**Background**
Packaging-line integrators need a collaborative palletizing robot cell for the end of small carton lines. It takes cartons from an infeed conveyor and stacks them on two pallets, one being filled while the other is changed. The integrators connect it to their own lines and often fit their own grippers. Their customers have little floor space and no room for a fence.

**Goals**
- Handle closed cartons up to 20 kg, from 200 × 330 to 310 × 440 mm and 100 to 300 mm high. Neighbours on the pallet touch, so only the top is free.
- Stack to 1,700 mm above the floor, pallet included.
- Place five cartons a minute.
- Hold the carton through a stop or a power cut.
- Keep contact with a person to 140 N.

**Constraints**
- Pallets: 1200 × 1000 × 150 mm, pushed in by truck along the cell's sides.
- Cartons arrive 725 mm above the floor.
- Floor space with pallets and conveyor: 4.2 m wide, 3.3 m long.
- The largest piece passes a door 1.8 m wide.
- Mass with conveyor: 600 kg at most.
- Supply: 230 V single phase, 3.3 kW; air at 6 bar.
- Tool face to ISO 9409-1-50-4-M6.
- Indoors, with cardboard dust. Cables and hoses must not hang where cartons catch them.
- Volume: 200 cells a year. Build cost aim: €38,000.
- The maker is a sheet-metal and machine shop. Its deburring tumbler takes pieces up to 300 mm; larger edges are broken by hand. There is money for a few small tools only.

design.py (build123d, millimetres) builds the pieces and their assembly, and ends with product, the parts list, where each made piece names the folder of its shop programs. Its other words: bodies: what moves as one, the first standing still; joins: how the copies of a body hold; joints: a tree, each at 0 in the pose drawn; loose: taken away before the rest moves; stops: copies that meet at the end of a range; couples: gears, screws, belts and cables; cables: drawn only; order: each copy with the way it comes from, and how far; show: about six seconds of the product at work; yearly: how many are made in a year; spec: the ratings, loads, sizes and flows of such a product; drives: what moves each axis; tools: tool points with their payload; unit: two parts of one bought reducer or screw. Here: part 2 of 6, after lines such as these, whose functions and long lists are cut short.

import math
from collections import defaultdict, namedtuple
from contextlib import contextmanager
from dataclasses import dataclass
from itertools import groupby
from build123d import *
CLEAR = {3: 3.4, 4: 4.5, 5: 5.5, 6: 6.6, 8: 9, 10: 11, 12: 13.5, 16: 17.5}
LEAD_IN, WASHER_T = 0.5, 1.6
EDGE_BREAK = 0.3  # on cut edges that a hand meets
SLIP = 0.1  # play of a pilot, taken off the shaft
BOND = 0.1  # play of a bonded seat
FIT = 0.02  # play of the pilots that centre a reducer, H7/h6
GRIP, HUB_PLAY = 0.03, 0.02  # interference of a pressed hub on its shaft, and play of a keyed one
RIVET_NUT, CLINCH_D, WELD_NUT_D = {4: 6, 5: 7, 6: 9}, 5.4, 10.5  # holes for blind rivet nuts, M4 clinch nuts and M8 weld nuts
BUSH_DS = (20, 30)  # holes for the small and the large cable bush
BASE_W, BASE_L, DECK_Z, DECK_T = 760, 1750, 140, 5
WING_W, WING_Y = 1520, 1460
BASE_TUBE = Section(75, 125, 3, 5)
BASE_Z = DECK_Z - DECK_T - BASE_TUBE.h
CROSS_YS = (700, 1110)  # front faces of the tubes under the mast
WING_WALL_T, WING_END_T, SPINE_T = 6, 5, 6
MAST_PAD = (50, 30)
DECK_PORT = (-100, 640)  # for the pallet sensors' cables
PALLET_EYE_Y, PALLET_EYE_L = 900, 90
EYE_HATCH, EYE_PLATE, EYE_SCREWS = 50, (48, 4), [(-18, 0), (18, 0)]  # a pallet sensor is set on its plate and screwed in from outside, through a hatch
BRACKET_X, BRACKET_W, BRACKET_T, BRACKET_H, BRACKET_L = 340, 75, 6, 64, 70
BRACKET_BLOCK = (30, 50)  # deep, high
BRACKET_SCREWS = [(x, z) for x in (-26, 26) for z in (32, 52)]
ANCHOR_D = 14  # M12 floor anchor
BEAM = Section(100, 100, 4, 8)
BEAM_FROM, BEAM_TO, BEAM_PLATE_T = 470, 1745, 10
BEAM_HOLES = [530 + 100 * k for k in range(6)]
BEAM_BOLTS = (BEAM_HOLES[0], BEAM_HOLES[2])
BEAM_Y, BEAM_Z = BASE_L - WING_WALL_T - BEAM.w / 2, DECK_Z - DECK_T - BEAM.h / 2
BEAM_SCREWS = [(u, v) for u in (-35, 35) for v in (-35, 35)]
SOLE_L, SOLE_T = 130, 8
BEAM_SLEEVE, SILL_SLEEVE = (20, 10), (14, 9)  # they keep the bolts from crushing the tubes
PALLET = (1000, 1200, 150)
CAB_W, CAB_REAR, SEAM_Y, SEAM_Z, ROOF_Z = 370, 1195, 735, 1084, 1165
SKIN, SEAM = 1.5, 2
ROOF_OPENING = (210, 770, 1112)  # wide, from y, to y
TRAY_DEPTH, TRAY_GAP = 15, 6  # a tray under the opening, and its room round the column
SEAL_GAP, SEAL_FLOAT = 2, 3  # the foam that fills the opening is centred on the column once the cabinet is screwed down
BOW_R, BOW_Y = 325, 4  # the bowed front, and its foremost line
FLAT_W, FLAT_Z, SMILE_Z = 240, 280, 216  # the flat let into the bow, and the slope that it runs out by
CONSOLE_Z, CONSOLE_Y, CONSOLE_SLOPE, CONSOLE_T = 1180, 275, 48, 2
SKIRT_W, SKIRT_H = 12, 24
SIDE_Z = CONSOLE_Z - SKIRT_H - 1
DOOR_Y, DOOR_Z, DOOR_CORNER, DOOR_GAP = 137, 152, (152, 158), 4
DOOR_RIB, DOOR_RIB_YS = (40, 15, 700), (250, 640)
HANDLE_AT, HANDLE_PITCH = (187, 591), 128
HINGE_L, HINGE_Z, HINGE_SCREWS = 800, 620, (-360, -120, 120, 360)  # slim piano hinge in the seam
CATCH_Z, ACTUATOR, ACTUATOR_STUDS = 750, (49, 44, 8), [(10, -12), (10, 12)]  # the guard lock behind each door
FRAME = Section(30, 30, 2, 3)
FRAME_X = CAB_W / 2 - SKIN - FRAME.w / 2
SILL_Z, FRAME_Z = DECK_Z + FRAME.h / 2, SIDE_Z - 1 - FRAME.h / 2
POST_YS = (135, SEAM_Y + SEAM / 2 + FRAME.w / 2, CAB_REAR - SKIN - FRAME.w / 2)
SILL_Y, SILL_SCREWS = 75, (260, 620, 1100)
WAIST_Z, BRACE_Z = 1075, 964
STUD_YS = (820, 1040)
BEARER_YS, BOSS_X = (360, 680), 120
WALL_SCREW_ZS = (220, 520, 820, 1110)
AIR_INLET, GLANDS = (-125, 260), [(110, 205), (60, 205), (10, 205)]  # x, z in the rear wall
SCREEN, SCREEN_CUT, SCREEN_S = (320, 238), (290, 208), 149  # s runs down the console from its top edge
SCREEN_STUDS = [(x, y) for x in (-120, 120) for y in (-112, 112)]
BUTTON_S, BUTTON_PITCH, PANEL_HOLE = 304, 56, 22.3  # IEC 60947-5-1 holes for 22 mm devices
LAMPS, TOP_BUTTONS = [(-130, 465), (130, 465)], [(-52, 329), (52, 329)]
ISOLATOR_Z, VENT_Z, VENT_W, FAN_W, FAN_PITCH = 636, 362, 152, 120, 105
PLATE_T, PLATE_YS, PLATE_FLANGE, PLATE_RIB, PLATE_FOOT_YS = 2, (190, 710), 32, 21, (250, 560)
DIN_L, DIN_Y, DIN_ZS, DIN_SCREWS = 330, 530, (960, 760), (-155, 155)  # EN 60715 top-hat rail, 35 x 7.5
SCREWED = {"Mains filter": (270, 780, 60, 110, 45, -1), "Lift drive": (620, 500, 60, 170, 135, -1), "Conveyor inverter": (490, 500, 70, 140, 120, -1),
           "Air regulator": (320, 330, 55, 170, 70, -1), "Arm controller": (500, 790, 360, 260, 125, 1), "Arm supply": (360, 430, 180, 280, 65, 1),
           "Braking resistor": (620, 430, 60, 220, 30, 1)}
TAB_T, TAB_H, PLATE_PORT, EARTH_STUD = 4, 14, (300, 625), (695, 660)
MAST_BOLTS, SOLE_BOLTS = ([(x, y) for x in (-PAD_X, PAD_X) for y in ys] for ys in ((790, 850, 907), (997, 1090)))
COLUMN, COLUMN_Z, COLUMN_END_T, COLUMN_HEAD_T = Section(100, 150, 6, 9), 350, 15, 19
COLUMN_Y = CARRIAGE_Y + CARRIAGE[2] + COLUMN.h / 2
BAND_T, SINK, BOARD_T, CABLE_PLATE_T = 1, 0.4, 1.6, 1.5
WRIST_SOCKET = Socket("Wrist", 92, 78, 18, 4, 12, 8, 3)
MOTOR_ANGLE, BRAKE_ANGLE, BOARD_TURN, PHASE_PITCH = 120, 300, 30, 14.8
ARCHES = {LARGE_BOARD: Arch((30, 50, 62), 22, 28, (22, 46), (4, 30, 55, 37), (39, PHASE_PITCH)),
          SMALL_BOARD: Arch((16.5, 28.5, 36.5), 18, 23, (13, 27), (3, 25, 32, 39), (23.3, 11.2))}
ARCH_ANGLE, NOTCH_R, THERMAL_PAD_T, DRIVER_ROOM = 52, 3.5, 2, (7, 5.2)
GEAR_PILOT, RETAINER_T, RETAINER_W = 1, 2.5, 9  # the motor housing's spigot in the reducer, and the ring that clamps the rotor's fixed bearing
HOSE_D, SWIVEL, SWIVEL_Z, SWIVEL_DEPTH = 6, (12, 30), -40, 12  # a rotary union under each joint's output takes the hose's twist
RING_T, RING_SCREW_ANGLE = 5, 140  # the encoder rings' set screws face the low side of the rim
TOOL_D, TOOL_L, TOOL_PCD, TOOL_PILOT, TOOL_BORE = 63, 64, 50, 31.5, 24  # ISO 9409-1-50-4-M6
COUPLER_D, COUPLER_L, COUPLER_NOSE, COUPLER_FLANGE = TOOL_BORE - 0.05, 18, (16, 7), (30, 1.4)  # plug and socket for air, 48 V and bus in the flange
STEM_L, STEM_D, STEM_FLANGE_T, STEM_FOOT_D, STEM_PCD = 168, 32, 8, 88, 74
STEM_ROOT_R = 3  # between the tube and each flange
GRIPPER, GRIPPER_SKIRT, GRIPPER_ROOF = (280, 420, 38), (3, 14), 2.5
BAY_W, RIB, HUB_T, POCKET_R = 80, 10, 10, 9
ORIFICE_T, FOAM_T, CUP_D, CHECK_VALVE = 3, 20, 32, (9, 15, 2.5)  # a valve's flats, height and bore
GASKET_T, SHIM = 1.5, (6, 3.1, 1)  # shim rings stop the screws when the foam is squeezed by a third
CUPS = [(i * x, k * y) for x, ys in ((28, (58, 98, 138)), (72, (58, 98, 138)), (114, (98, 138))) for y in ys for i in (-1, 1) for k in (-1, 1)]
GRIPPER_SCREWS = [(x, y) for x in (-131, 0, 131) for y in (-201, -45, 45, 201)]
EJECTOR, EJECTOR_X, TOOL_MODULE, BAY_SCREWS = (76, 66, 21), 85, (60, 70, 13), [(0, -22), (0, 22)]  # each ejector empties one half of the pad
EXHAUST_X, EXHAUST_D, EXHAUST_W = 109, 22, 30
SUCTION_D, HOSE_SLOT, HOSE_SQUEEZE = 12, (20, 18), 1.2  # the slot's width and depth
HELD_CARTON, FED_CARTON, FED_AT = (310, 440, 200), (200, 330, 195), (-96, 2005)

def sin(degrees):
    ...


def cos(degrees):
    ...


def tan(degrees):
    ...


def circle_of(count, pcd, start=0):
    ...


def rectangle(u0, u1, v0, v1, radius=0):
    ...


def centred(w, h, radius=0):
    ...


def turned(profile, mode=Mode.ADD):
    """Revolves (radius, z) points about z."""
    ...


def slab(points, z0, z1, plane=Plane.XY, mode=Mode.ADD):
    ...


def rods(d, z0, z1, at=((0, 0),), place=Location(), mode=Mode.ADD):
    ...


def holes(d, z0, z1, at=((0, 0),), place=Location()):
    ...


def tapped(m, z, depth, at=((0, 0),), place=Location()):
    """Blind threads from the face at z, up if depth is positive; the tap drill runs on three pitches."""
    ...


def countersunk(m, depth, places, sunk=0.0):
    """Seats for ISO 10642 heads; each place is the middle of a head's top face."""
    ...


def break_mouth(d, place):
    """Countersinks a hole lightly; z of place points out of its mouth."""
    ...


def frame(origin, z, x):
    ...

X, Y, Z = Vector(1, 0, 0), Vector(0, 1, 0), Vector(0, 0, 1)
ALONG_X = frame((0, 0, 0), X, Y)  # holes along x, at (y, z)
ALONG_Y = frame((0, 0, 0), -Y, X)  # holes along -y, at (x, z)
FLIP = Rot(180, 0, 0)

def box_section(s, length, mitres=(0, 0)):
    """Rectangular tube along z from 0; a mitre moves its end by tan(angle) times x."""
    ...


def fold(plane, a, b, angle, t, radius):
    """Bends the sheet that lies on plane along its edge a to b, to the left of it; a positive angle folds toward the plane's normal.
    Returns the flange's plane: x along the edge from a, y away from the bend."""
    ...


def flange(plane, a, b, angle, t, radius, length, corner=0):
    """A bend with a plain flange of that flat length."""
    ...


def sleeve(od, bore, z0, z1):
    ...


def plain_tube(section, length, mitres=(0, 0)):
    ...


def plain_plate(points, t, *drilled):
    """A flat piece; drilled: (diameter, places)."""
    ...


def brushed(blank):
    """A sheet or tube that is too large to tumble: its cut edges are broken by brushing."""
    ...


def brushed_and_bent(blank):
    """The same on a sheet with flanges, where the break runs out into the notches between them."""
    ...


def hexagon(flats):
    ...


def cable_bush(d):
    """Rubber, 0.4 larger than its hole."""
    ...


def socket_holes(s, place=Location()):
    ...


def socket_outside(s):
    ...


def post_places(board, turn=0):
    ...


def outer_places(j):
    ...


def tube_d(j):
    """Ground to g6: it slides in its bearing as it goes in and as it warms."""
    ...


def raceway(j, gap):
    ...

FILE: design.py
def make_roller_outer_ring(j):
    g, r = j.gear, (j.gear.od - SLIP) / 2
    with BuildPart() as part:
        turned([(g.race / 2 + 0.05, j.z_ring + 2), *raceway(j, 0.05), (g.race / 2 + 0.05, j.z_brim), (r, j.z_brim), (r, j.z_ring + 2)])
        holes(CLEAR[j.outer.m], j.z_ring, j.z_brim, outer_places(j))
    return part.part


def shaft_seal(shaft, bore, z, w, way=1):
    """As sold: its lip is 0.6 smaller than the shaft, its rubber case 0.3 larger than the bore. Its back lies at z, and it opens along way."""
    r0, r1, t = shaft / 2 - 0.3, bore / 2 + 0.15, min(1.5, (bore - shaft) / 6)
    section = [(r1, 0), (r1, w), (r1 - t, w), (r1 - t, t), (r0 + 1.7 * t, t), (r0 + t, w - 1), (r0, w - 1), (r0, w - 1.8), (r0 + t, 0)]
    with BuildPart() as part:
        turned([(r, z + way * v) for r, v in section])
    return part.part


def make_lip_seal(j):
    return shaft_seal(j.seal[0], j.gear.od, 1, j.seal[1])


def make_tube_seal(j):
    """In the wave generator's hub, its open side toward the grease, which it keeps from creeping along the cable tube to brake and encoders."""
    return shaft_seal(j.tube[0], j.nose, j.z_spline + 3 + j.tube_seal, j.tube_seal, -1)


def motor_housing_profile(j):
    """The spigot that centres it in the reducer is turned together with the bearing's seat."""
    seat, bore, r, brim, top = j.bearing[2] / 2, (j.motor.od + BOND) / 2, j.can[0] / 2, (j.gear.od - SLIP) / 2, j.z_shield + 2
    pilot, recess, low = (j.gear.race + 4 - FIT) / 2, seat + RETAINER_W + 0.25, j.z_can - GEAR_PILOT
    return [(recess, low), (pilot - 0.3, low), (pilot, low + 0.3), (pilot, j.z_can), (brim, j.z_can), (brim, j.z_shelf - LEAD_IN), (brim - LEAD_IN, j.z_shelf), (r, j.z_shelf),
            (r, top - LEAD_IN), (r - LEAD_IN, top), (bore + LEAD_IN, top), (bore, top - LEAD_IN), (bore, j.z_stack), (bore - 1.5, j.z_stack), (bore - 1.5, j.z_floor),
            (seat - 2, j.z_floor), (seat - 2, j.z_wall), (seat, j.z_wall), (seat, j.z_seat + LEAD_IN), (seat + LEAD_IN, j.z_seat), (recess, j.z_seat)]


def retainer_places(j):
    return circle_of(3, j.bearing[2] + RETAINER_W)


def make_retainer(j):
    """Clamps the outer ring of the fixed bearing, which takes the wave generator's thrust both ways. z = 0 is the face with the screws' heads."""
    with BuildPart() as part:
        add(sleeve(j.bearing[2] + 2 * RETAINER_W, j.bearing[2] - 4, 0, RETAINER_T))
        countersunk(3, RETAINER_T, [Pos(*p) * FLIP for p in retainer_places(j)])
    return part.part


def make_motor_housing(j):
    with BuildPart() as part:
        turned(motor_housing_profile(j))
        holes(CLEAR[j.outer.m], j.z_can, j.z_shelf, outer_places(j))
        holes(3, j.z_seat, j.z_floor, retainer_places(j))
        tapped(j.shield.m, j.z_shield + 2, -3 * j.shield.m, circle_of(3, j.shield.pcd))
    return part.part


def end_shield_profile(j):
    seat, pilot, r, z = j.bearing[2] / 2, (j.motor.od + BOND - FIT) / 2, j.can[0] / 2, j.z_shield
    return [(seat + LEAD_IN, z), (pilot - LEAD_IN, z), (pilot, z + LEAD_IN), (pilot, z + 2), (r, z + 2), (r, j.z_brake - LEAD_IN), (r - LEAD_IN, j.z_brake),
            (seat - 2.5, j.z_brake), (seat - 2.5, j.z_brake - 1.5), (seat, j.z_brake - 1.5), (seat, z + LEAD_IN)]


def lead_place(j):
    return circle_of(1, 2 * j.lead[1], MOTOR_ANGLE)


def make_end_shield(j):
    with BuildPart() as part:
        turned(end_shield_profile(j))
        holes(CLEAR[j.shield.m], j.z_shield, j.z_brake, circle_of(3, j.shield.pcd))
        holes(j.brake_bolts.m, j.z_shield, j.z_brake, circle_of(3, j.brake_bolts.pcd, 90))
        holes(3, j.z_shield, j.z_brake, post_places(j.board))
        holes(j.lead[0], j.z_shield, j.z_brake, lead_place(j))
        holes(ARCHES[j.board].screw[0], j.z_shield, j.z_brake, arch_screws(ARCHES[j.board]), Rot(0, 0, BOARD_TURN))
    return part.part


def make_lead_sleeve(j):
    return sleeve(j.lead[0] + 0.2, j.lead[2], j.z_shield, j.z_brake)


def rotor_shaft_steps(j):
    """(diameter, from z, to z), from the wave generator to the encoder."""
    seat, rotor = j.bearing[1] + 0.01, j.shaft[1] - BOND / 2
    marks = [j.z_spline + 3.5 + j.tube_seal, j.z_seat + 0.3, j.z_wall, j.z_stack - 3, j.z_stack, j.z_shield, j.z_brake + 1, j.z_tail]
    return list(zip((j.nose + GRIP, seat, rotor, j.shaft[2], rotor, seat, j.nose + GRIP), marks, marks[1:]))


def tube_bearing_seat(j):
    """(diameter, from z, to z), in the shaft's end."""
    return j.tube_bearing[2] - 0.01, j.z_tail - j.tube_bearing[3], j.z_tail


def rotor_shaft_profile(j, stock=0.0):
    points = [(d / 2 + (stock if d < j.shaft[1] - 1 else 0), z) for d, *ends in rotor_shaft_steps(j) for z in ends]
    (r, z0), (_, z1) = points[0], points[-1]
    bore, floor, _ = tube_bearing_seat(j)
    seat = bore / 2 - stock
    return [(j.shaft[0] / 2, z0), (r - LEAD_IN - stock, z0), (r, z0 + LEAD_IN + stock), *points[1:-1], (r, z1 - LEAD_IN - stock), (r - LEAD_IN - stock, z1),
            (seat + 0.3 + stock, z1), (seat, z1 - 0.3 - stock), (seat, floor), (j.shaft[0] / 2, floor)]


def make_rotor_shaft(j):
    with BuildPart() as part:
        turned(rotor_shaft_profile(j))
    return part.part


def make_stator(j):
    m = j.motor
    with BuildPart() as part:
        rods(m.od - 6, j.z_stack - m.end_turn, j.z_stack + j.stack + m.end_turn)
        holes(m.bore + 3, j.z_wall, j.z_shield)
        fillet(part.edges().filter_by(GeomType.CIRCLE), m.end_turn / 2)
        rods(m.od, j.z_stack, j.z_stack + j.stack)
        holes(m.bore, j.z_wall, j.z_shield)
    return part.part


def make_rotor(j):
    return sleeve(j.motor.bore - 1, j.shaft[1], j.z_stack, j.z_stack + j.stack)


def ball_track(bearing, gap=0.0):
    _, bore, od, w = bearing
    r, ball = (0.7 * bore + 0.3 * od) / 2 + gap, (od - bore) / 6
    return [(r, 0), (r, w / 2 - ball), (r + ball, w / 2), (r, w / 2 + ball), (r, w)]


def make_bearing_inner(bearing):
    r, w = bearing[1] / 2, bearing[3]
    with BuildPart() as part:
        turned([*ball_track(bearing), (r + 0.3, w), (r, w - 0.3), (r, 0.3), (r + 0.3, 0)])
    return part.part


def make_bearing_outer(bearing):
    r, w = bearing[2] / 2, bearing[3]
    with BuildPart() as part:
        turned([*ball_track(bearing, 0.05), (r - 0.3, w), (r, w - 0.3), (r, 0.3), (r - 0.3, 0)])
    return part.part


def make_wave_spring(j):
    # Free, it stands 2.5; it is drawn as a flat ring at its working height of 1
    return sleeve(j.bearing[2] - 1, j.bearing[2] - 6, j.z_brake - 2.5, j.z_brake - 1.5)


def brake_seat(j):
    return j.z_brake + j.brake[1] - j.brake_bolts.m + (j.brake_bolts.m == 3)


def make_brake(j):
    (d, length), z = j.brake, j.z_brake
    with BuildPart() as part:
        rods(d, z, z + length)
        holes(j.nose + 7, z, z + length)
        holes(j.brake_bolts.pcd - 2 * j.brake_bolts.m, z + 3, z + 6.4)
        holes(CLEAR[j.brake_bolts.m], z, z + length, circle_of(3, j.brake_bolts.pcd, 90))
        holes(2 * j.brake_bolts.m, brake_seat(j), z + length, circle_of(3, j.brake_bolts.pcd, 90))
        if 2 * j.lead[1] - j.lead[2] < d:  # a groove for the motor's lead
            holes(j.lead[0], z, z + length, lead_place(j))
    return part.part


def make_brake_disc(j):
    with BuildPart() as part:
        rods(j.nose + 6, j.z_brake + 1, j.z_brake + 13)
        rods(j.brake_bolts.pcd - 2 * j.brake_bolts.m - 1, j.z_brake + 3.2, j.z_brake + 6.2)
        holes(j.nose, j.z_brake, j.z_brake + 13)
    return part.part


def encoder_seats(j):
    """Diameter of each ring's seat, and the height of its middle."""
    return {"motor encoder": (j.nose + GRIP, j.z_tail - RING_T / 2), "output encoder": (tube_d(j), j.z_board + BOARD_T + 3 + RING_T / 2)}


def encoder_ring(j, seat, z):
    with BuildPart() as part:
        add(sleeve(j.board.ring, seat + 0.05, z - RING_T / 2, z + RING_T / 2))
        holes(3, 0, j.board.ring, [(0, z)], ALONG_X)
    return part.part


def make_motor_encoder(j):
    return encoder_ring(j, *encoder_seats(j)["motor encoder"])


def make_output_encoder(j):
    return encoder_ring(j, *encoder_seats(j)["output encoder"])


def head_place(board):
    return (-(board.ring - board.head) / 2, 0)


def make_read_head(board):
    return plain_plate(centred(board.head, board.head), 2)


def make_drive_board(board):
    with BuildPart() as part:
        rods(board.d, 0, BOARD_T)
        holes(board.hole, 0, BOARD_T)
        holes(3.2, 0, BOARD_T, post_places(board, BOARD_TURN))
    return part.part


def arch_screws(a):
    _, _, radius, angle = a.screw
    return [(way * radius * sin(angle), radius * cos(angle)) for way in (-1, 1)]


def arch_seat(a):
    return a.high - a.screw[0] - 0.5


def arch_plan(a):
    """The wedge that the arch fills, and the notch in it."""
    far, (half, y) = 2 * a.radii[2], a.notch
    return [(0, 0), (far * tan(ARCH_ANGLE), far), (-far * tan(ARCH_ANGLE), far)], rectangle(-half, half, y, far, NOTCH_R)


def arch_gap(a):
    """Under the shelf the notch runs right through, so that the legs end blunt."""
    return rectangle(-a.notch[0], a.notch[0], 0, 2 * a.radii[2])


def arch_sector(a, profile):
    wedge, notch = arch_plan(a)
    turned(profile)
    slab(wedge, 0, a.high, mode=Mode.INTERSECT)
    slab(notch, 0, a.high, mode=Mode.SUBTRACT)


def make_heat_bridge(board):
    a = ARCHES[board]
    (inner, leg, outer), m = a.radii, a.screw[0]
    with BuildPart() as part:
        arch_sector(a, [(inner, a.clear), (leg, a.clear), (leg, 0), (outer, 0), (outer, a.high), (inner, a.high)])
        slab(arch_gap(a), 0, a.clear, mode=Mode.SUBTRACT)
        holes(CLEAR[m], 0, a.high, arch_screws(a))
        holes(2 * m, arch_seat(a), a.high, arch_screws(a))
    return part.part


def make_thermal_pad(board):
    """Laid on as a paste, it cures round the gate drivers and puts no load on the board."""
    a = ARCHES[board]
    y, pitch = a.drivers
    with BuildPart() as part:
        arch_sector(a, rectangle(*a.radii[:2], 0, THERMAL_PAD_T))
        with Locations(*[(k * pitch, y, 0) for k in (-1, 0, 1)]):
            Box(*DRIVER_ROOM, 2 * THERMAL_PAD_T, mode=Mode.SUBTRACT)
    return part.part


def make_hose_swivel():
    """A length of hose is pushed into each end; it parts here when a joint is changed."""
    # Its two halves, which turn on each other, are drawn as one
    d, length = SWIVEL
    with BuildPart() as part:
        rods(d - 2, 0, length)
        rods(d, 3, length - 3)
        holes(HOSE_D - 2, 0, length)
        for z in (0, length - SWIVEL_DEPTH):
            holes(HOSE_D, z, z + SWIVEL_DEPTH)
    return part.part


def make_cable_plate(board):
    """A three-armed spider that the cables are tied to."""
    with BuildPart() as part:
        with BuildSketch():
            Circle(board.hole / 2 + 8)
            with PolarLocations(board.pcd / 4, 3, 60):
                SlotCenterToCenter(board.pcd / 2, 9)
            Circle(board.hole / 2 + 3, mode=Mode.SUBTRACT)
            with PolarLocations(board.pcd / 2 - 9, 3, 60):
                SlotOverall(6, 2.5, mode=Mode.SUBTRACT)
        extrude(amount=CABLE_PLATE_T)
        holes(CLEAR[3], 0, CABLE_PLATE_T, post_places(board))
    return part.part


# ================================================================ Tool flange and gripper

def tool_flange_profile():
    s = WRIST_SOCKET
    return [*socket_outside(s), (s.od / 2, -s.depth - 4), (TOOL_D / 2, -s.depth - 12), (TOOL_D / 2, LEAD_IN - TOOL_L), (TOOL_D / 2 - LEAD_IN, -TOOL_L),
            (TOOL_PILOT / 2 + LEAD_IN, -TOOL_L), (TOOL_PILOT / 2, LEAD_IN - TOOL_L), (TOOL_PILOT / 2, 6 - TOOL_L), (TOOL_BORE / 2, 6 - TOOL_L), (TOOL_BORE / 2, 24 - TOOL_L),
            (TOOL_D / 2 - 8, -s.depth - 8), (s.bore / 2 - 4, -s.depth), (s.bore / 2, -s.depth)]


TOOL_SCREWS, TOOL_DOWEL = circle_of(4, TOOL_PCD, 45), circle_of(1, TOOL_PCD)


def make_tool_flange():
    with BuildPart() as part:
        turned(tool_flange_profile())
        socket_holes(WRIST_SOCKET)
        tapped(6, -TOOL_L, 14, TOOL_SCREWS)
        holes(6, -TOOL_L, 8 - TOOL_L, TOOL_DOWEL)
    return part.part


def make_tool_socket():
    """z = 0 is the floor of the flange's recess."""
    with BuildPart() as part:
        rods(COUPLER_D, 0, COUPLER_L)
        rods(COUPLER_FLANGE[0], -COUPLER_FLANGE[1], 0)
        holes(COUPLER_NOSE[0] + 0.2, -COUPLER_FLANGE[1], COUPLER_NOSE[1])
    return part.part


def make_tool_plug():
    """It mates as the stem's pilot and dowel enter. z = 0 is the end of that pilot."""
    d, t = COUPLER_FLANGE
    with BuildPart() as part:
        rods(COUPLER_NOSE[0], -t - COUPLER_NOSE[1], -t)
        chamfer(part.edges().filter_by(GeomType.CIRCLE).sort_by(Axis.Z)[0], 1)
        rods(d, -t, 0)
        rods(COUPLER_D, 0, 6)
        rods(TOOL_BORE - 2, 6, COUPLER_L)
    return part.part


def stem_flange_profile(d):
    """z = 0 is the face that is bolted down; the pilot stands under it, the tube above."""
    pilot, t = (TOOL_PILOT - SLIP) / 2, STEM_FLANGE_T
    return [(TOOL_BORE / 2, LEAD_IN - 3), (TOOL_BORE / 2 + LEAD_IN, -3), (pilot - LEAD_IN, -3), (pilot, LEAD_IN - 3), (pilot, 0), (d / 2 - EDGE_BREAK, 0), (d / 2, EDGE_BREAK),
            (d / 2, t - LEAD_IN), (d / 2 - LEAD_IN, t), (STEM_D / 2, t, STEM_ROOT_R)]


def stem_profile():
    return stem_flange_profile(STEM_FOOT_D) + [(r, STEM_L - z, *corner) for r, z, *corner in reversed(stem_flange_profile(TOOL_D))]


def make_stem_bush():
    return cable_bush(TOOL_BORE)


def make_stem_tube():
    """In one piece with both its flanges, and round at their roots: the carton's inertia bends it at every pick. z = 0 lies on the gripper."""
    with BuildPart() as part:
        turned(stem_profile())
        holes(CLEAR[5], 0, STEM_FLANGE_T, circle_of(6, STEM_PCD))
        holes(CLEAR[6], STEM_L - STEM_FLANGE_T, STEM_L, TOOL_SCREWS)
        holes(6.1, STEM_L - STEM_FLANGE_T, STEM_L, TOOL_DOWEL)
    return part.part


GRIPPER_FLOOR = GRIPPER_SKIRT[1] - GRIPPER[2]
SUCTION_Z = GRIPPER_FLOOR + HOSE_SLOT[1] / 2


def gripper_pockets():
    """(outline, z of its roof), cut from below: the pad's recess, four vacuum chambers and the ejectors' bay."""
    (w, length, _), skirt = GRIPPER, GRIPPER_SKIRT[0]
    x, y = w / 2 - skirt - RIB - 1, length / 2 - skirt - RIB - 1
    chambers = [rectangle(*sorted((i * RIB / 2, i * x)), *sorted((k * (BAY_W / 2 + RIB), k * y)), POCKET_R) for i in (-1, 1) for k in (-1, 1)]
    hub = STEM_FOOT_D / 2
    return [(centred(w - 2 * skirt, length - 2 * skirt, POCKET_R), GRIPPER_FLOOR), *[(c, -GRIPPER_ROOF) for c in chambers], (centred(2 * x, BAY_W, POCKET_R), -HUB_T),
            (rectangle(-x, -hub, -BAY_W / 2, BAY_W / 2, POCKET_R), -GRIPPER_ROOF), (rectangle(hub, x, -BAY_W / 2, BAY_W / 2, POCKET_R), -GRIPPER_ROOF)]


def gripper_channels():
    """Open grooves in the ribs, which the gasket closes: they join each pair of chambers, and take the seals of the ejectors' hoses."""
    w, deep = HOSE_SLOT
    across = [rectangle(-14, 14, k * 125 - 4, k * 125 + 4, 3.5) for k in (-1, 1)]
    hoses = [rectangle(k * EJECTOR_X - w / 2, k * EJECTOR_X + w / 2, *sorted((k * 32, k * 58)), 3.5) for k in (-1, 1)]
    return [(c, GRIPPER_FLOOR + deep) for c in across + hoses]


def make_hose_seal():
    """Larger than its slot, which squeezes it onto the hose."""
    w, deep = HOSE_SLOT
    return plain_plate(rectangle(-(w + HOSE_SQUEEZE) / 2, (w + HOSE_SQUEEZE) / 2, -deep / 2, deep / 2 + HOSE_SQUEEZE), RIB, (SUCTION_D, [(0, 0)]))


def make_gripper_body():
    w, length, high = GRIPPER
    with BuildPart() as part:
        slab(centred(w, length, 4), -high, 0)
        for points, roof in gripper_pockets() + gripper_channels():
            slab(points, -high, roof, mode=Mode.SUBTRACT)
        levels = part.edges().group_by(Axis.Z)
        chamfer(levels[0] + levels[-1], EDGE_BREAK)
        holes(TOOL_PILOT, -HUB_T, 0)
        holes(5, -HUB_T, 0, circle_of(6, STEM_PCD))
        tapped(3, GRIPPER_FLOOR, 9, GRIPPER_SCREWS)
    return part.part


def pad_outline():
    return centred(GRIPPER[0] - 2 * GRIPPER_SKIRT[0] - 1, GRIPPER[1] - 2 * GRIPPER_SKIRT[0] - 1, POCKET_R)


BAY_PLACES = [(middle + x, y) for middle in (-EJECTOR_X, 0, EJECTOR_X) for x, y in BAY_SCREWS]


def make_gripper_gasket():
    with BuildPart() as part:
        slab(pad_outline(), 0, GASKET_T)
        for points, _ in gripper_pockets()[1:6]:
            slab(points, 0, GASKET_T, mode=Mode.SUBTRACT)
        holes(SHIM[0], 0, GASKET_T, GRIPPER_SCREWS)
    return part.part


def make_shim_ring():
    return sleeve(*SHIM[:2], 0, SHIM[2])


def make_orifice_plate():
    """Each cup draws through a check valve that is screwed in from the chamber's side."""
    with BuildPart() as part:
        slab(pad_outline(), 0, ORIFICE_T)
        holes(5, 0, ORIFICE_T, CUPS)
        holes(EXHAUST_D, 0, ORIFICE_T, [(-EXHAUST_X, 0), (EXHAUST_X, 0)])
        countersunk(3, ORIFICE_T, [Pos(*p) * FLIP for p in GRIPPER_SCREWS + BAY_PLACES])
    return part.part


def make_check_valve():
    # The rush of air through an open cup lifts a ball onto its seat; ball and seat are left out
    flats, high, bore = CHECK_VALVE
    with BuildPart() as part:
        slab(hexagon(flats), 0, high)
        rods(5, -ORIFICE_T, 0)
        holes(bore, -ORIFICE_T, high)
    return part.part


def make_foam_pad():
    with BuildPart() as part:
        slab(pad_outline(), 0, FOAM_T)
        holes(CUP_D, 0, FOAM_T, CUPS)
        holes(15, 0, FOAM_T, GRIPPER_SCREWS + BAY_PLACES)  # a driver reaches the screws
        for way in (-1, 1):  # the exhausts' way out
            slab(rectangle(way * (EXHAUST_X - EXHAUST_W / 2), way * GRIPPER[0], -EXHAUST_W / 2, EXHAUST_W / 2, 12), 0, FOAM_T, mode=Mode.SUBTRACT)
    return part.part


def bay_unit(length, w, high):
    with BuildPart() as part:
        slab(centred(length, w, 3), 0, high)
        holes(3, 0, 10, BAY_SCREWS)
    return part.part


def make_ejector():
    with BuildPart() as part:
        add(bay_unit(*EJECTOR))
        holes(EXHAUST_D, 0, 3, [(EXHAUST_X - EJECTOR_X, 0)])
    return part.part


def make_tool_module():
    return bay_unit(*TOOL_MODULE)


def carton(w, length, high):
    with BuildPart() as part:
        slab(centred(w, length), 0, high)
    return part.part


def make_held_carton():
    return carton(*HELD_CARTON)


def make_fed_carton():
    return carton(*FED_CARTON)


def make_pallet():
    w, length, high = PALLET
    with BuildPart() as part:
        slab(centred(w, length), 0, high)
        for way in (-1, 1):
            slab(rectangle(way * 85, way * 400, 0, 110), -length, length, Plane.XZ, Mode.SUBTRACT)
            slab(rectangle(way * 185, way * 440, 38, 104), -w, w, Plane.YZ, Mode.SUBTRACT)
    return part.part


# ================================================================ Floor base

BASE_X = (BASE_W - BASE_TUBE.w) / 2  # centre line of the side tubes
BASE_MID = BASE_Z + BASE_TUBE.h / 2
SIDE_MITRES, FRONT_MITRES = (45, 0), (45, -45)  # welded all round; the corners' seams are dressed to R1 before the coat
SIDE_TUBE_L = WING_Y - BASE_TUBE.w / 2
PAD_YS = (CROSS_YS[0] + BASE_TUBE.w, CROSS_YS[1])


def make_base_front_tube():
    return plain_tube(BASE_TUBE, 2 * BASE_X, FRONT_MITRES)


def make_base_side_tube():
    eye = frame((0, 0, PALLET_EYE_Y - BASE_TUBE.w / 2), X, Y)
    with BuildPart() as part:
        box_section(BASE_TUBE, SIDE_TUBE_L, SIDE_MITRES)
        holes(EYE_HATCH, -BASE_TUBE.w, 0, place=eye)  # the sensor looks out here, and its plate is screwed to the inner wall
        break_mouth(EYE_HATCH, eye * Pos(0, 0, -BASE_TUBE.w / 2) * FLIP)
        holes(BUSH_DS[0], 0, BASE_TUBE.w, place=eye)
        holes(4, 0, BASE_TUBE.w, EYE_SCREWS, eye)
    return part.part


def make_base_cross_tube():
    with BuildPart() as part:
        box_section(BASE_TUBE, BASE_W - 2 * BASE_TUBE.w)
        holes(BUSH_DS[0], -BASE_TUBE.w, BASE_TUBE.w, [(0, BASE_X - BASE_TUBE.w / 2)], ALONG_X)  # for the pallet sensors' cables
    return part.part


def make_wing_tube():
    return plain_tube(BASE_TUBE, WING_W - 2 * WING_END_T)


def make_wing_spine():
    """A rib under the deck. The outrigger slides in through its notch, to any pair of its holes."""
    front, jamb, rear, sill = WING_Y + BASE_TUBE.w, BEAM_Y - BEAM.w / 2 - 1, BASE_L - WING_WALL_T, BEAM_Z - BEAM.h / 2 - 1 - BASE_Z
    return plain_plate([(front, 0), (rear, 0), (rear, sill), (jamb, sill, 4), (jamb, BASE_TUBE.h), (front, BASE_TUBE.h)], SPINE_T)


def wing_wall_blank():
    return plain_plate(rectangle(-WING_W / 2, WING_W / 2, 0, BASE_TUBE.h), WING_WALL_T, (CLEAR[12], [(way * x, BEAM_Z - BASE_Z) for way in (-1, 1) for x in BEAM_BOLTS]))


def make_wing_wall():
    return brushed(wing_wall_blank())


def make_wing_end():
    return plain_plate(rectangle(0, BEAM_Y - BEAM.w / 2 - 1 - WING_Y, 0, BASE_TUBE.h), WING_END_T)


def make_wing_pad():
    return plain_plate(centred(60, 60, 3), BASE_Z)


SILL_PLACES = [(way * FRAME_X, y) for way in (-1, 1) for y in SILL_SCREWS]
PLATE_SCREW_X = -20
DECK_NUTS = SILL_PLACES + [(PLATE_SCREW_X, y) for y in PLATE_FOOT_YS]


def deck_blank():
    return plain_plate(rectangle(-BASE_W / 2, BASE_W / 2, 0, WING_Y), DECK_T, (WELD_NUT_D, DECK_NUTS), (CLEAR[12], MAST_BOLTS + SOLE_BOLTS), (BUSH_DS[1], [DECK_PORT]))


def make_deck():
    return brushed(deck_blank())


def wing_deck_blank():
    return plain_plate(rectangle(-WING_W / 2, WING_W / 2, WING_Y, BASE_L), DECK_T)


def make_wing_deck():
    return brushed(wing_deck_blank())


def make_mast_pad():
    with BuildPart() as part:
        slab(centred(*MAST_PAD), 0, PAD_YS[1] - PAD_YS[0])
        holes(12, -MAST_PAD[1], MAST_PAD[1], [(0, y - PAD_YS[0]) for x, y in MAST_BOLTS + SOLE_BOLTS if x > 0], ALONG_Y)
    return part.part


BLOCK_MID = sum(z for _, z in BRACKET_SCREWS) / len(BRACKET_SCREWS)


def make_bracket_block():
    deep, high = BRACKET_BLOCK
    with BuildPart() as part:
        slab(centred(high, deep), -BRACKET_W / 2, BRACKET_W / 2)
        tapped(6, -deep / 2, 14, [(z - BLOCK_MID, x) for x, z in BRACKET_SCREWS], ALONG_Y)
    return part.part


def make_floor_bracket():
    t, half = BRACKET_T, BRACKET_W / 2
    with BuildPart() as part:
        slab([(-half, -BRACKET_L, 10), (half, -BRACKET_L, 10), (half, -2 * t), (-half, -2 * t)], 0, t)
        flange(Plane.XY, (-half, -2 * t), (half, -2 * t), 90, t, t, BRACKET_H - 2 * t, 3)
        holes(CLEAR[6], 0, t, BRACKET_SCREWS, ALONG_Y)
        holes(ANCHOR_D, 0, t, [(0, 24 - BRACKET_L)])
    return part.part


def make_outrigger():
    with BuildPart() as part:
        box_section(BEAM, BEAM_TO - BEAM_FROM)
        holes(BEAM_SLEEVE[0], -BEAM.w, BEAM.w, [(0, x - BEAM_FROM) for x in BEAM_HOLES], ALONG_X)
    return part.part


def make_outrigger_sleeve():
    """Tapped at its rear end, so that the bolts need no nut under the deck."""
    with BuildPart() as part:
        add(sleeve(*BEAM_SLEEVE, -BEAM.w, 0))
        tapped(12, 0, -24)
    return part.part


def make_outrigger_cap():
    return plain_plate(centred(BEAM.w, BEAM.h, BEAM.r), BEAM_PLATE_T, (8, BEAM_SCREWS))


def make_outrigger_leg():
    with BuildPart() as part:
        slab([(-BEAM.w / 2, SOLE_T - BEAM_Z), (BEAM.w / 2, SOLE_T - BEAM_Z), (BEAM.w / 2, BEAM.h / 2, 4), (-BEAM.w / 2, BEAM.h / 2, 4)], 0, BEAM_PLATE_T)
        countersunk(8, BEAM_PLATE_T, [Pos(*p, BEAM_PLATE_T) for p in BEAM_SCREWS])
    return part.part


def make_outrigger_sole():
    return plain_plate(centred(SOLE_L, BEAM.w, 12), SOLE_T, (ANCHOR_D, [(SOLE_L / 2 - 28, 0)]))


def sensor_body(d, length):
    """A threaded barrel that looks along +z from z = 0."""
    with BuildPart() as part:
        rods(d, -length, 0)
        rods(d / 2, -length - 6, -length)
    return part.part


def make_pallet_sensor():
    return sensor_body(18, PALLET_EYE_L)


def make_sensor_plate():
    with BuildPart() as part:
        add(sleeve(EYE_PLATE[0], 18, 0, EYE_PLATE[1]))
        holes(CLEAR[4], 0, EYE_PLATE[1], EYE_SCREWS)
    return part.part


def make_sensor_nut():
    return plain_plate(hexagon(24), 4, (18, [(0, 0)]))


def make_switch_nut():
    return plain_plate(hexagon(17), 4, (12, [(0, 0)]))


def make_small_sensor():
    return sensor_body(12, 45)


# ================================================================ Cabinet

POST_Z, FRAME_TOP = DECK_Z + FRAME.h, FRAME_Z + FRAME.h / 2
POST_MITRE, RAIL_MITRE = (90 - CONSOLE_SLOPE) / 2, CONSOLE_SLOPE / 2
BRACE_L = (FRAME_Z - BRACE_Z) / sin(CONSOLE_SLOPE)
TOP_RAIL_Y = POST_YS[0] + BRACE_L * cos(CONSOLE_SLOPE)

TOP_RAIL_L = POST_YS[1] - FRAME.w / 2 - TOP_RAIL_Y
TIE_L, WAIST_Y = 2 * FRAME_X - FRAME.w, POST_YS[1] + FRAME.w / 2
CATCH_SCREWS = (-14, 14)
POST_NUTS = ((4, [CATCH_Z + z for z in CATCH_SCREWS]), (4, [HINGE_Z + z for z in HINGE_SCREWS]), (5, WALL_SCREW_ZS))


def stud_holes(start):
    """For the side panel's studs; the outer wall, at +x, clears their collars."""
    for d, x in ((CLEAR[5], -FRAME.w), (11, FRAME.w)):
        holes(d, 0, x, [(0, y - start) for y in STUD_YS], ALONG_X)


def make_sill():
    with BuildPart() as part:
        box_section(FRAME, CAB_REAR - SKIN - SILL_Y)
        holes(SILL_SLEEVE[0], -FRAME.h, FRAME.h, [(0, y - SILL_Y) for y in SILL_SCREWS], ALONG_Y)
        stud_holes(SILL_Y)
    return part.part


def make_sill_sleeve():
    return sleeve(*SILL_SLEEVE, -FRAME.h, 0)


def post(top, mitre, m, zs):
    """An upright with rivet nuts in its +x wall."""
    with BuildPart() as part:
        box_section(FRAME, top - POST_Z, (0, mitre))
        holes(RIVET_NUT[m], 0, FRAME.w, [(0, z - POST_Z) for z in zs], ALONG_X)
    return part.part


def make_front_post():
    return post(BRACE_Z, -POST_MITRE, *POST_NUTS[0])


def make_middle_post():
    return post(FRAME_TOP, 0, *POST_NUTS[1])


def make_rear_post():
    return post(FRAME_TOP, 0, *POST_NUTS[2])


def make_frame_brace():
    return plain_tube(FRAME, BRACE_L, (POST_MITRE, -RAIL_MITRE))


def make_top_rail():
    return plain_tube(FRAME, TOP_RAIL_L, (RAIL_MITRE, 0))


def make_waist_rail():
    with BuildPart() as part:
        box_section(FRAME, POST_YS[2] - FRAME.w / 2 - WAIST_Y)
        stud_holes(WAIST_Y)
    return part.part


def make_frame_tie():
    return plain_tube(FRAME, TIE_L)


def make_console_bearer():
    with BuildPart() as part:
        box_section(FRAME, TIE_L)
        for m, xs, way in ((5, (-BOSS_X, BOSS_X), -1), (4, (PLATE_SCREW_X,), 1)):  # each screw bears on one wall, and its head passes the other
            holes(CLEAR[m], 0, way * FRAME.h, [(0, TIE_L / 2 + x) for x in xs], ALONG_Y)
            holes(10, 0, -way * FRAME.h, [(0, TIE_L / 2 + x) for x in xs], ALONG_Y)
    return part.part


def under_console(y):
    return CONSOLE_Z - (CONSOLE_Y - y) * tan(CONSOLE_SLOPE) - (CONSOLE_T + 0.15) / cos(CONSOLE_SLOPE)


def bow_at(x, r=BOW_R):
    return BOW_Y + BOW_R - math.sqrt(r * r - x * x)


def side_frame_blank():
    front, jamb, lintel = bow_at(CAB_W / 2) + 1.3, DOOR_Y - SEAM, SEAM_Z + SEAM / 2
    ridge = front + (SIDE_Z - under_console(front)) / tan(CONSOLE_SLOPE)
    return plain_plate([(front, DECK_Z + 1), (jamb, DECK_Z + 1), (jamb, lintel - DOOR_CORNER[1]), (jamb + DOOR_CORNER[0], lintel), (SEAM_Y - SEAM / 2, lintel),
                        (SEAM_Y - SEAM / 2, SIDE_Z), (ridge, SIDE_Z), (front, under_console(front))], SKIN)


def make_side_frame():
    return brushed(side_frame_blank())


HANDLE_PLACES = [(HANDLE_AT[0], HANDLE_AT[1] + way * HANDLE_PITCH / 2) for way in (-1, 1)]


def door_blank():
    top, back = SEAM_Z - SEAM / 2, SEAM_Y - DOOR_GAP
    return plain_plate([(DOOR_Y, DOOR_Z, 2), (back, DOOR_Z, 2), (back, top, 2), (DOOR_Y + DOOR_CORNER[0], top), (DOOR_Y, top - DOOR_CORNER[1])], SKIN, (CLEAR[5], HANDLE_PLACES))


def make_door():
    return brushed(door_blank())


def make_door_rib():
    w, high, length = DOOR_RIB
    x, y = w / 2 - 2 * SKIN, length / 2
    with BuildPart() as part:
        slab(centred(2 * x, length), 0, SKIN)
        for way in (-1, 1):
            flange(Plane.XY, (way * x, way * y), (way * x, -way * y), 90, SKIN, SKIN, high - 2 * SKIN)
    return part.part


def make_door_handle():
    half = HANDLE_PITCH / 2
    with BuildPart() as part:
        slab(rectangle(-half - 7, half + 7, 0, 28, 5), -7, 7, Plane.YZ)
        slab(rectangle(-half + 7, half - 7, -10, 21, 4), -7, 7, Plane.YZ, Mode.SUBTRACT)
        rods(12, 0, 6, [(0, -half), (0, half)])
        holes(5, 0, 12, [(0, -half), (0, half)])
    return part.part


HINGE_AT = (CAB_W / 2, SEAM_Y - SKIN)
KNUCKLES = [(HINGE_L * (k / 5 - 0.5) + 0.1, HINGE_L * (k / 5 - 0.3) - 0.1) for k in range(5)]


def make_hinge_post_leaf():
    with BuildPart() as part:
        slab(rectangle(2.5, 27, 1.5, 2.5), -HINGE_L / 2, HINGE_L / 2)
        rods(2, -HINGE_L / 2, HINGE_L / 2)
        for ends in KNUCKLES[::2]:
            rods(4, *ends)
            slab([(0, 1), (2.6, 1.5), (2.6, 2.5), (0, 1.9)], *ends)
        holes(CLEAR[4], -3, 0, [(HINGE_AT[0] - FRAME_X, z) for z in HINGE_SCREWS], ALONG_Y)
    return part.part


def make_hinge_door_leaf():
    with BuildPart() as part:
        slab(rectangle(SKIN, SKIN + 1, -26, -2.5), -HINGE_L / 2, HINGE_L / 2)
        for ends in KNUCKLES[1::2]:
            rods(4, *ends)
            slab([(1.1, 0), (SKIN, -2.6), (SKIN + 1, -2.6), (1.9, 0)], *ends)
            holes(2.1, *ends)
    return part.part


def make_door_catch():
    edge = ACTUATOR[2] - FRAME.w / 2
    return plain_plate(rectangle(edge, edge + 24, -ACTUATOR[1] / 2, ACTUATOR[1] / 2, 2), 12, (CLEAR[4], [(0, z) for z in CATCH_SCREWS]))


def make_door_actuator():
    with BuildPart() as part:
        add(plain_plate(centred(*ACTUATOR[:2], 2), ACTUATOR[2], (CLEAR[4], ACTUATOR_STUDS)))
        holes(9, 0, 1.5, ACTUATOR_STUDS)
    return part.part


def make_door_stud():
    with BuildPart() as part:
        rods(8, 0, 1)
        rods(4, 1, 14)
    return part.part


def side_panel_blank():
    return plain_plate(rectangle(SEAM_Y + SEAM / 2, CAB_REAR, DECK_Z + 1, SEAM_Z - SEAM / 2), SKIN)


def make_side_panel():
    return brushed(side_panel_blank())


def make_weld_stud():
    with BuildPart() as part:
        rods(10, 0, FRAME.w - FRAME.wall)
        rods(5, 0, 38)
    return part.part


def make_weld_boss():
    with BuildPart() as part:
        rods(12, 0, CONSOLE_Z - CONSOLE_T - FRAME_TOP)
        holes(5, 0, 15)
    return part.part


def roof_blank():
    """Lies upside down here: z = 0 is its top face."""
    x, y0, y1, (w, *ys) = CAB_W / 2 - 2 * SKIN, -CAB_REAR, -SEAM_Y - SEAM / 2, ROOF_OPENING
    with BuildPart() as part:
        slab(rectangle(-x, x, y0, y1), 0, SKIN)
        for a, b in (((x, y1), (x, y0)), ((-x, y0), (-x, y1))):
            flange(Plane.XY, a, b, 90, SKIN, SKIN, ROOF_Z - SEAM_Z - SEAM / 2 - 2 * SKIN)
        slab(rectangle(-w / 2, w / 2, -ys[1], -ys[0], 4), 0, SKIN, mode=Mode.SUBTRACT)
    return part.part


def make_roof():
    return brushed_and_bent(roof_blank())


def round_the_column(gap):
    return [(x, COLUMN_Y + y, r) for x, y, r in centred(COLUMN.w + 2 * gap, COLUMN.h + 2 * gap, COLUMN.r + gap)]


def make_roof_tray():
    """Welded under the roof's opening: it closes the cabinet, and carries the column's seal."""
    x, y0, y1 = ROOF_OPENING[0] / 2 + 0.5, ROOF_OPENING[1] - 0.5, ROOF_OPENING[2] + 0.5
    with BuildPart() as part:
        slab(rectangle(-x, x, y0, y1), 0, SKIN)
        for a, b in (((x - 1, y0), (1 - x, y0)), ((1 - x, y1), (x - 1, y1)), ((-x, y0), (-x, y1)), ((x, y1), (x, y0))):
            flange(Plane.XY, a, b, 90, SKIN, SKIN, TRAY_DEPTH - 2 * SKIN)
        slab(round_the_column(TRAY_GAP), 0, SKIN, mode=Mode.SUBTRACT)
    return part.part


def make_column_seal():
    w, y0, y1 = ROOF_OPENING
    with BuildPart() as part:
        slab(rectangle(SEAL_FLOAT - w / 2, w / 2 - SEAL_FLOAT, y0 + SEAL_FLOAT, y1 - SEAL_FLOAT, 4), 0, TRAY_DEPTH)
        slab(round_the_column(SEAL_GAP), 0, TRAY_DEPTH, mode=Mode.SUBTRACT)
    return part.part


WALL_SCREWS = [(way * FRAME_X, z) for way in (-1, 1) for z in WALL_SCREW_ZS]


def rear_wall_blank():
    x = CAB_W / 2 - SKIN - 0.5
    with BuildPart() as part:
        slab(rectangle(-x, x, DECK_Z + 1, ROOF_Z - SKIN - 0.5, 2), 0, SKIN)
        holes(CLEAR[5], 0, SKIN, WALL_SCREWS)
        holes(16.3, 0, SKIN, [AIR_INLET, *GLANDS])
        with BuildSketch():  # the cooling air's way out
            with Locations((0, 900)), GridLocations(80, 14, 3, 20):
                SlotOverall(66, 5)
        extrude(amount=SKIN, mode=Mode.SUBTRACT)
    return part.part


def make_rear_wall():
    return brushed(rear_wall_blank())


FLAT_Y = bow_at(FLAT_W / 2)
SMILE = math.degrees(math.atan2(FLAT_Y - BOW_Y, FLAT_Z - SMILE_Z))


def bow_face(r):
    """The bow's surface at radius r: the console cuts it off on a slant, and the flat is let into it."""
    back, k = BOW_Y + BOW_R, r / BOW_R
    with BuildPart() as kept:
        slab([(-k * back, DECK_Z + 1), (0, DECK_Z + 1), (0, under_console(back)), (-k * back, under_console(0))], -CAB_W, CAB_W, Plane.YZ)
        slab([(-r - 10 * k, SMILE_Z - 10 / tan(SMILE)), (100 * k - r, SMILE_Z + 100 / tan(SMILE)), (100 * k - r, CONSOLE_Z), (-r - 10 * k, CONSOLE_Z)],
             -k * FLAT_W / 2, k * FLAT_W / 2, Plane.YZ, Mode.SUBTRACT)
    x, y = k * CAB_W / 2, k * (bow_at(CAB_W / 2) - back)
    return (Face.extrude(Edge.make_three_point_arc((-x, y), (0, -r), (x, y)), (0, 0, CONSOLE_Z)) & kept.part).face()


def front_bow_blank():
    """Rolled about z; its edges are square to the sheet."""
    outer, inner = bow_face(BOW_R), bow_face(BOW_R - SKIN)
    edges = [Face.make_surface_from_curves(e, inner.edges().sort_by_distance(e @ 0.5)[0]) for e in outer.edges()]
    with BuildPart() as part:
        add(Solid(Shell([outer, inner, *edges])))
    return part.part


def make_front_bow():
    return brushed(front_bow_blank())


FAN_SCREWS = [(i * FAN_PITCH / 2, k * FAN_PITCH / 2) for i in (-1, 1) for k in (-1, 1)]
PANEL_Y = FLAT_Y + SKIN


def front_panel_blank():
    """z = 0 is its outer face, y the height above the floor."""
    inside = BOW_R - SKIN - 0.15
    half, low = FLAT_W / 2 * inside / BOW_R, FLAT_Z + 0.9
    with BuildPart() as part:
        slab(rectangle(-half, half, low, under_console(PANEL_Y)), 0, SKIN)
        lip = fold(Plane.XY, (half, low), (-half, low), -SMILE, SKIN, SKIN)
        with BuildSketch(lip):
            with Locations((half, -math.sqrt(inside ** 2 - half ** 2) / sin(SMILE))):
                Ellipse(inside, inside / sin(SMILE))
            Rectangle(2 * half, 100, align=Align.MIN, mode=Mode.INTERSECT)
        extrude(amount=SKIN, dir=lip.z_dir)
        holes(PANEL_HOLE, 0, SKIN, [(0, ISOLATOR_Z)])
        holes(FAN_W - 6, 0, SKIN, [(0, VENT_Z)])
        holes(CLEAR[4], 0, SKIN, [(x, VENT_Z + y) for x, y in FAN_SCREWS])
    return part.part


def make_front_panel():
    return brushed_and_bent(front_panel_blank())


DESK = Plane((0, 0, 0), x_dir=X, z_dir=(0, -sin(CONSOLE_SLOPE), cos(CONSOLE_SLOPE)))  # the console's slope, from its top edge
BUTTON_PLACES = [(BUTTON_PITCH * k, -BUTTON_S) for k in range(-2, 3)]


def console_blank():
    """The origin is the middle of the ridge between top and slope."""
    t, top = CONSOLE_T, Plane((0, 0, 0), x_dir=X, z_dir=-Z)
    lean = math.degrees(math.atan2(SKIRT_H, SKIRT_W))
    ridge, eave = 2 * t * tan(CONSOLE_SLOPE / 2), 2 * t * tan(lean / 2)
    x, back, skirt = CAB_W / 2 - SKIRT_W - eave, CONSOLE_Y - SEAM_Y + SEAM / 2 + 2 * t, math.hypot(SKIRT_W, SKIRT_H) - eave
    length, reach = -back - ridge, SKIRT_H / tan(CONSOLE_SLOPE) - 4
    rim = [(x, 0), (CAB_W / 2, SKIRT_H / sin(CONSOLE_SLOPE)), *[(w, (CONSOLE_Y - bow_at(w)) / cos(CONSOLE_SLOPE) - ridge) for w in (CAB_W / 2, 165, 143, FLAT_W / 2)]]
    with BuildPart() as part:
        slab(rectangle(-x, x, back, -ridge), 0, t, top)
        slope = fold(top, (-x, -ridge), (x, -ridge), CONSOLE_SLOPE, t, t)
        slab([(x + w, s) for w, s in rim] + [(x - w, s) for w, s in reversed(rim)], 0, t, slope)
        slab([(0, 0), (length - 2, 0), (length - 2, skirt), (-reach, skirt)], 0, t, fold(top, (x, -ridge - 2), (x, back), lean, t, t))
        slab([(0, 0), (length - 2, 0), (length - 2 + reach, skirt), (0, skirt)], 0, t, fold(top, (-x, back), (-x, -ridge - 2), lean, t, t))
        flange(top, (x - 3, back), (3 - x, back), 90, t, t, CONSOLE_Z - ROOF_Z - 2 * t)
        slab([(u, v - SCREEN_S, r) for u, v, r in centred(*SCREEN_CUT, 3)], -t, 0, DESK, Mode.SUBTRACT)
        holes(CLEAR[4], -t, 0, [(u, v - SCREEN_S) for u, v in SCREEN_STUDS], DESK.location)
        holes(PANEL_HOLE, -t, 0, BUTTON_PLACES, DESK.location)
        holes(PANEL_HOLE, -t, 0, [(u, y - CONSOLE_Y) for u, y in LAMPS + TOP_BUTTONS])
    return part.part


def make_console():
    return brushed_and_bent(console_blank())


def make_touch_screen():
    with BuildPart() as part:
        slab(centred(*SCREEN, 3), 0, 2.5)
        slab(centred(SCREEN_CUT[0] - 1, SCREEN_CUT[1] - 1, 3), -3, 0)
        slab(centred(SCREEN_CUT[0] - 10, SCREEN_CUT[1] - 24, 6), -40, -3)
        rods(4, -9, 0, SCREEN_STUDS)
    return part.part


def panel_device(head, d=22, behind=42):
    """A device for a round panel hole: head is its profile above the panel, from the rim to the axis."""
    with BuildPart() as part:
        turned([(0, -behind), (d / 2 - 1, -behind), (d / 2 - 1, -14), (d / 2, -14), (d / 2, 0), *head])
    return part.part


def make_push_button():
    return panel_device([(14, 0), (14, 3, 1.5), (10, 3), (10, 2), (9.5, 2), (9.5, 4, 1), (0, 4)])


def make_key_switch():
    with BuildPart() as part:
        add(panel_device([(14, 0), (14, 6, 2), (0, 6)]))
        slab([(-4, 5), (4, 5), (4, 12), (10, 14, 3), (10, 28, 6), (-10, 28, 6), (-10, 14, 3), (-4, 12)], -1, 1, Plane.XZ)
    return part.part


def make_stop_button():
    return panel_device([(15, 0), (15, 10), (19, 12), (19, 26, 6), (0, 27)])


def make_lamp_base():
    return panel_device([(25, 0), (25, 18), (0, 18)], behind=24)


def make_lamp_dome():
    with BuildPart() as part:
        turned([(0, 18), (25, 18), (25, 50, 24), (0, 50)])
        turned([(0, 18), (23, 18), (23, 48, 22), (0, 48)], Mode.SUBTRACT)
    return part.part


def make_isolator():
    with BuildPart() as part:
        add(panel_device([(25, 0), (25, 16, 2), (0, 16)], behind=55))
        slab(centred(66, 66, 4), 0, 5)
        slab(centred(14, 54, 5), 5, 32)
    return part.part


def make_air_inlet():
    return panel_device([(11, 0), (11, 6), (7, 6), (7, 14), (4.5, 14), (4.5, 22), (6, 22), (5, 32), (0, 32)], 16, 26)


def make_cable_gland():
    with BuildPart() as part:
        turned([(5, -8), (8, -8), (8, 0), (7.6, 0), (7.6, 7), (10.6, 7), (10.6, 20), (7.6, 25), (5, 25)])
        slab(hexagon(19), 0, 3.5)
        holes(10, 0, 4)
    return part.part


def make_panel_nut():
    return plain_plate(hexagon(26), 5, (22, [(0, 0)]))


def make_gland_nut():
    return plain_plate(hexagon(20), 4, (16, [(0, 0)]))


def make_vent_grille():
    with BuildPart() as part:
        slab(centred(VENT_W, VENT_W, 3), 0, 9)
        slab(centred(FAN_PITCH - 12, VENT_W - 16), 0, 5, mode=Mode.SUBTRACT)
        for k in range(-6, 7):
            y = 10.5 * k
            slab([(y - 4, 9), (y + 1, 9), (y + 5, 4), (y + 1, 4)], 7 - VENT_W / 2, VENT_W / 2 - 7, Plane.YZ, Mode.SUBTRACT)
        rods(9, 0, 7.5, FAN_SCREWS)
        holes(4, 0, 6, FAN_SCREWS)
    return part.part


def make_fan():
    with BuildPart() as part:
        slab(centred(FAN_W, FAN_W, 5), 0, 24)
        holes(FAN_W - 6, 0, 24)
        rods(42, 0, 22)
        for x, y in ((FAN_W - 4, 6), (6, FAN_W - 4)):
            slab(centred(x, y), 0, 3)
        holes(CLEAR[4], 0, 24, FAN_SCREWS)
    return part.part


def tab_screws(w, h):
    return [(x, way * (h / 2 + TAB_H - 6)) for way in (-1, 1) for x in ((15 - w / 2, w / 2 - 15) if w > 100 else (0,))]


PLATE_TOP = FRAME_Z - FRAME.h / 2
PLATE_NUTS = [(*EARTH_STUD, 1), *[(DIN_Y + u, z, 1) for u in DIN_SCREWS for z in DIN_ZS],  # y, z, and the side that the nut is on
              *[(y + u, z + v, -side) for y, z, w, h, _, side in SCREWED.values() for u, v in tab_screws(w, h)]]


def make_mounting_plate():
    """Its web lies in x (along the cabinet) and y (up); the flanges rise to +z."""
    t, y0, y1 = PLATE_T, PLATE_YS[0] + 2 * PLATE_T, PLATE_YS[1] - 2 * PLATE_T
    low, high, step, knee = DECK_Z + 2 * t, PLATE_TOP - 2 * t, BEARER_YS[0] - 25, 900
    with BuildPart() as part:
        slab([(-y0, low), (-y0, knee), (-step, high - 20), (-step, high), (-y1, high), (-y1, low)], 0, t)
        flange(Plane.XY, (-y0 - 1, low), (1 - y1, low), 90, t, t, PLATE_FLANGE, 3)
        flange(Plane.XY, (1 - y1, high), (-step, high), 90, t, t, PLATE_FLANGE, 3)
        for a, b in (((-y1, low), (-y1, high)), ((-y0, knee), (-y0, low))):  # the long edges are turned up to stiffen it
            flange(Plane.XY, a, b, 90, t, t, PLATE_RIB, 3)
        holes(CLEAR[8], -low, -DECK_Z, [(-y, t / 2 - PLATE_SCREW_X) for y in PLATE_FOOT_YS], ALONG_Y)
        holes(CLINCH_D, -PLATE_TOP, -high, [(-y, t / 2 - PLATE_SCREW_X) for y in BEARER_YS], ALONG_Y)
        holes(CLINCH_D, 0, t, [(-y, z) for y, z, _ in PLATE_NUTS])
        holes(BUSH_DS[1], 0, t, [(-PLATE_PORT[0], PLATE_PORT[1])])
    return part.part


def make_earth_tag():
    with BuildPart() as part:
        rods(10, 0, 1)
        slab(rectangle(-2.5, 2.5, 4, 8), 0, 1)
        slab(rectangle(-2.5, 2.5, 8, 16, 1), 0, 5)
        holes(CLEAR[4], 0, 1)
    return part.part


def make_earth_stud():
    with BuildPart() as part:
        rods(8, 0, 1)
        rods(4, 1, 10)
    return part.part


def make_toothed_washer():
    return sleeve(8, 4.3, 0, 0.5)


def make_top_hat_rail():
    with BuildPart() as part:
        half = [(13.5, 0), (13.5, 6.5), (17.5, 6.5), (17.5, 7.5), (12.5, 7.5), (12.5, 1)]
        slab(half + [(-u, v) for u, v in reversed(half)], -DIN_L / 2, DIN_L / 2, Plane.YZ)
        holes(CLEAR[4], 0, 1, [(u, 0) for u in DIN_SCREWS])
    return part.part
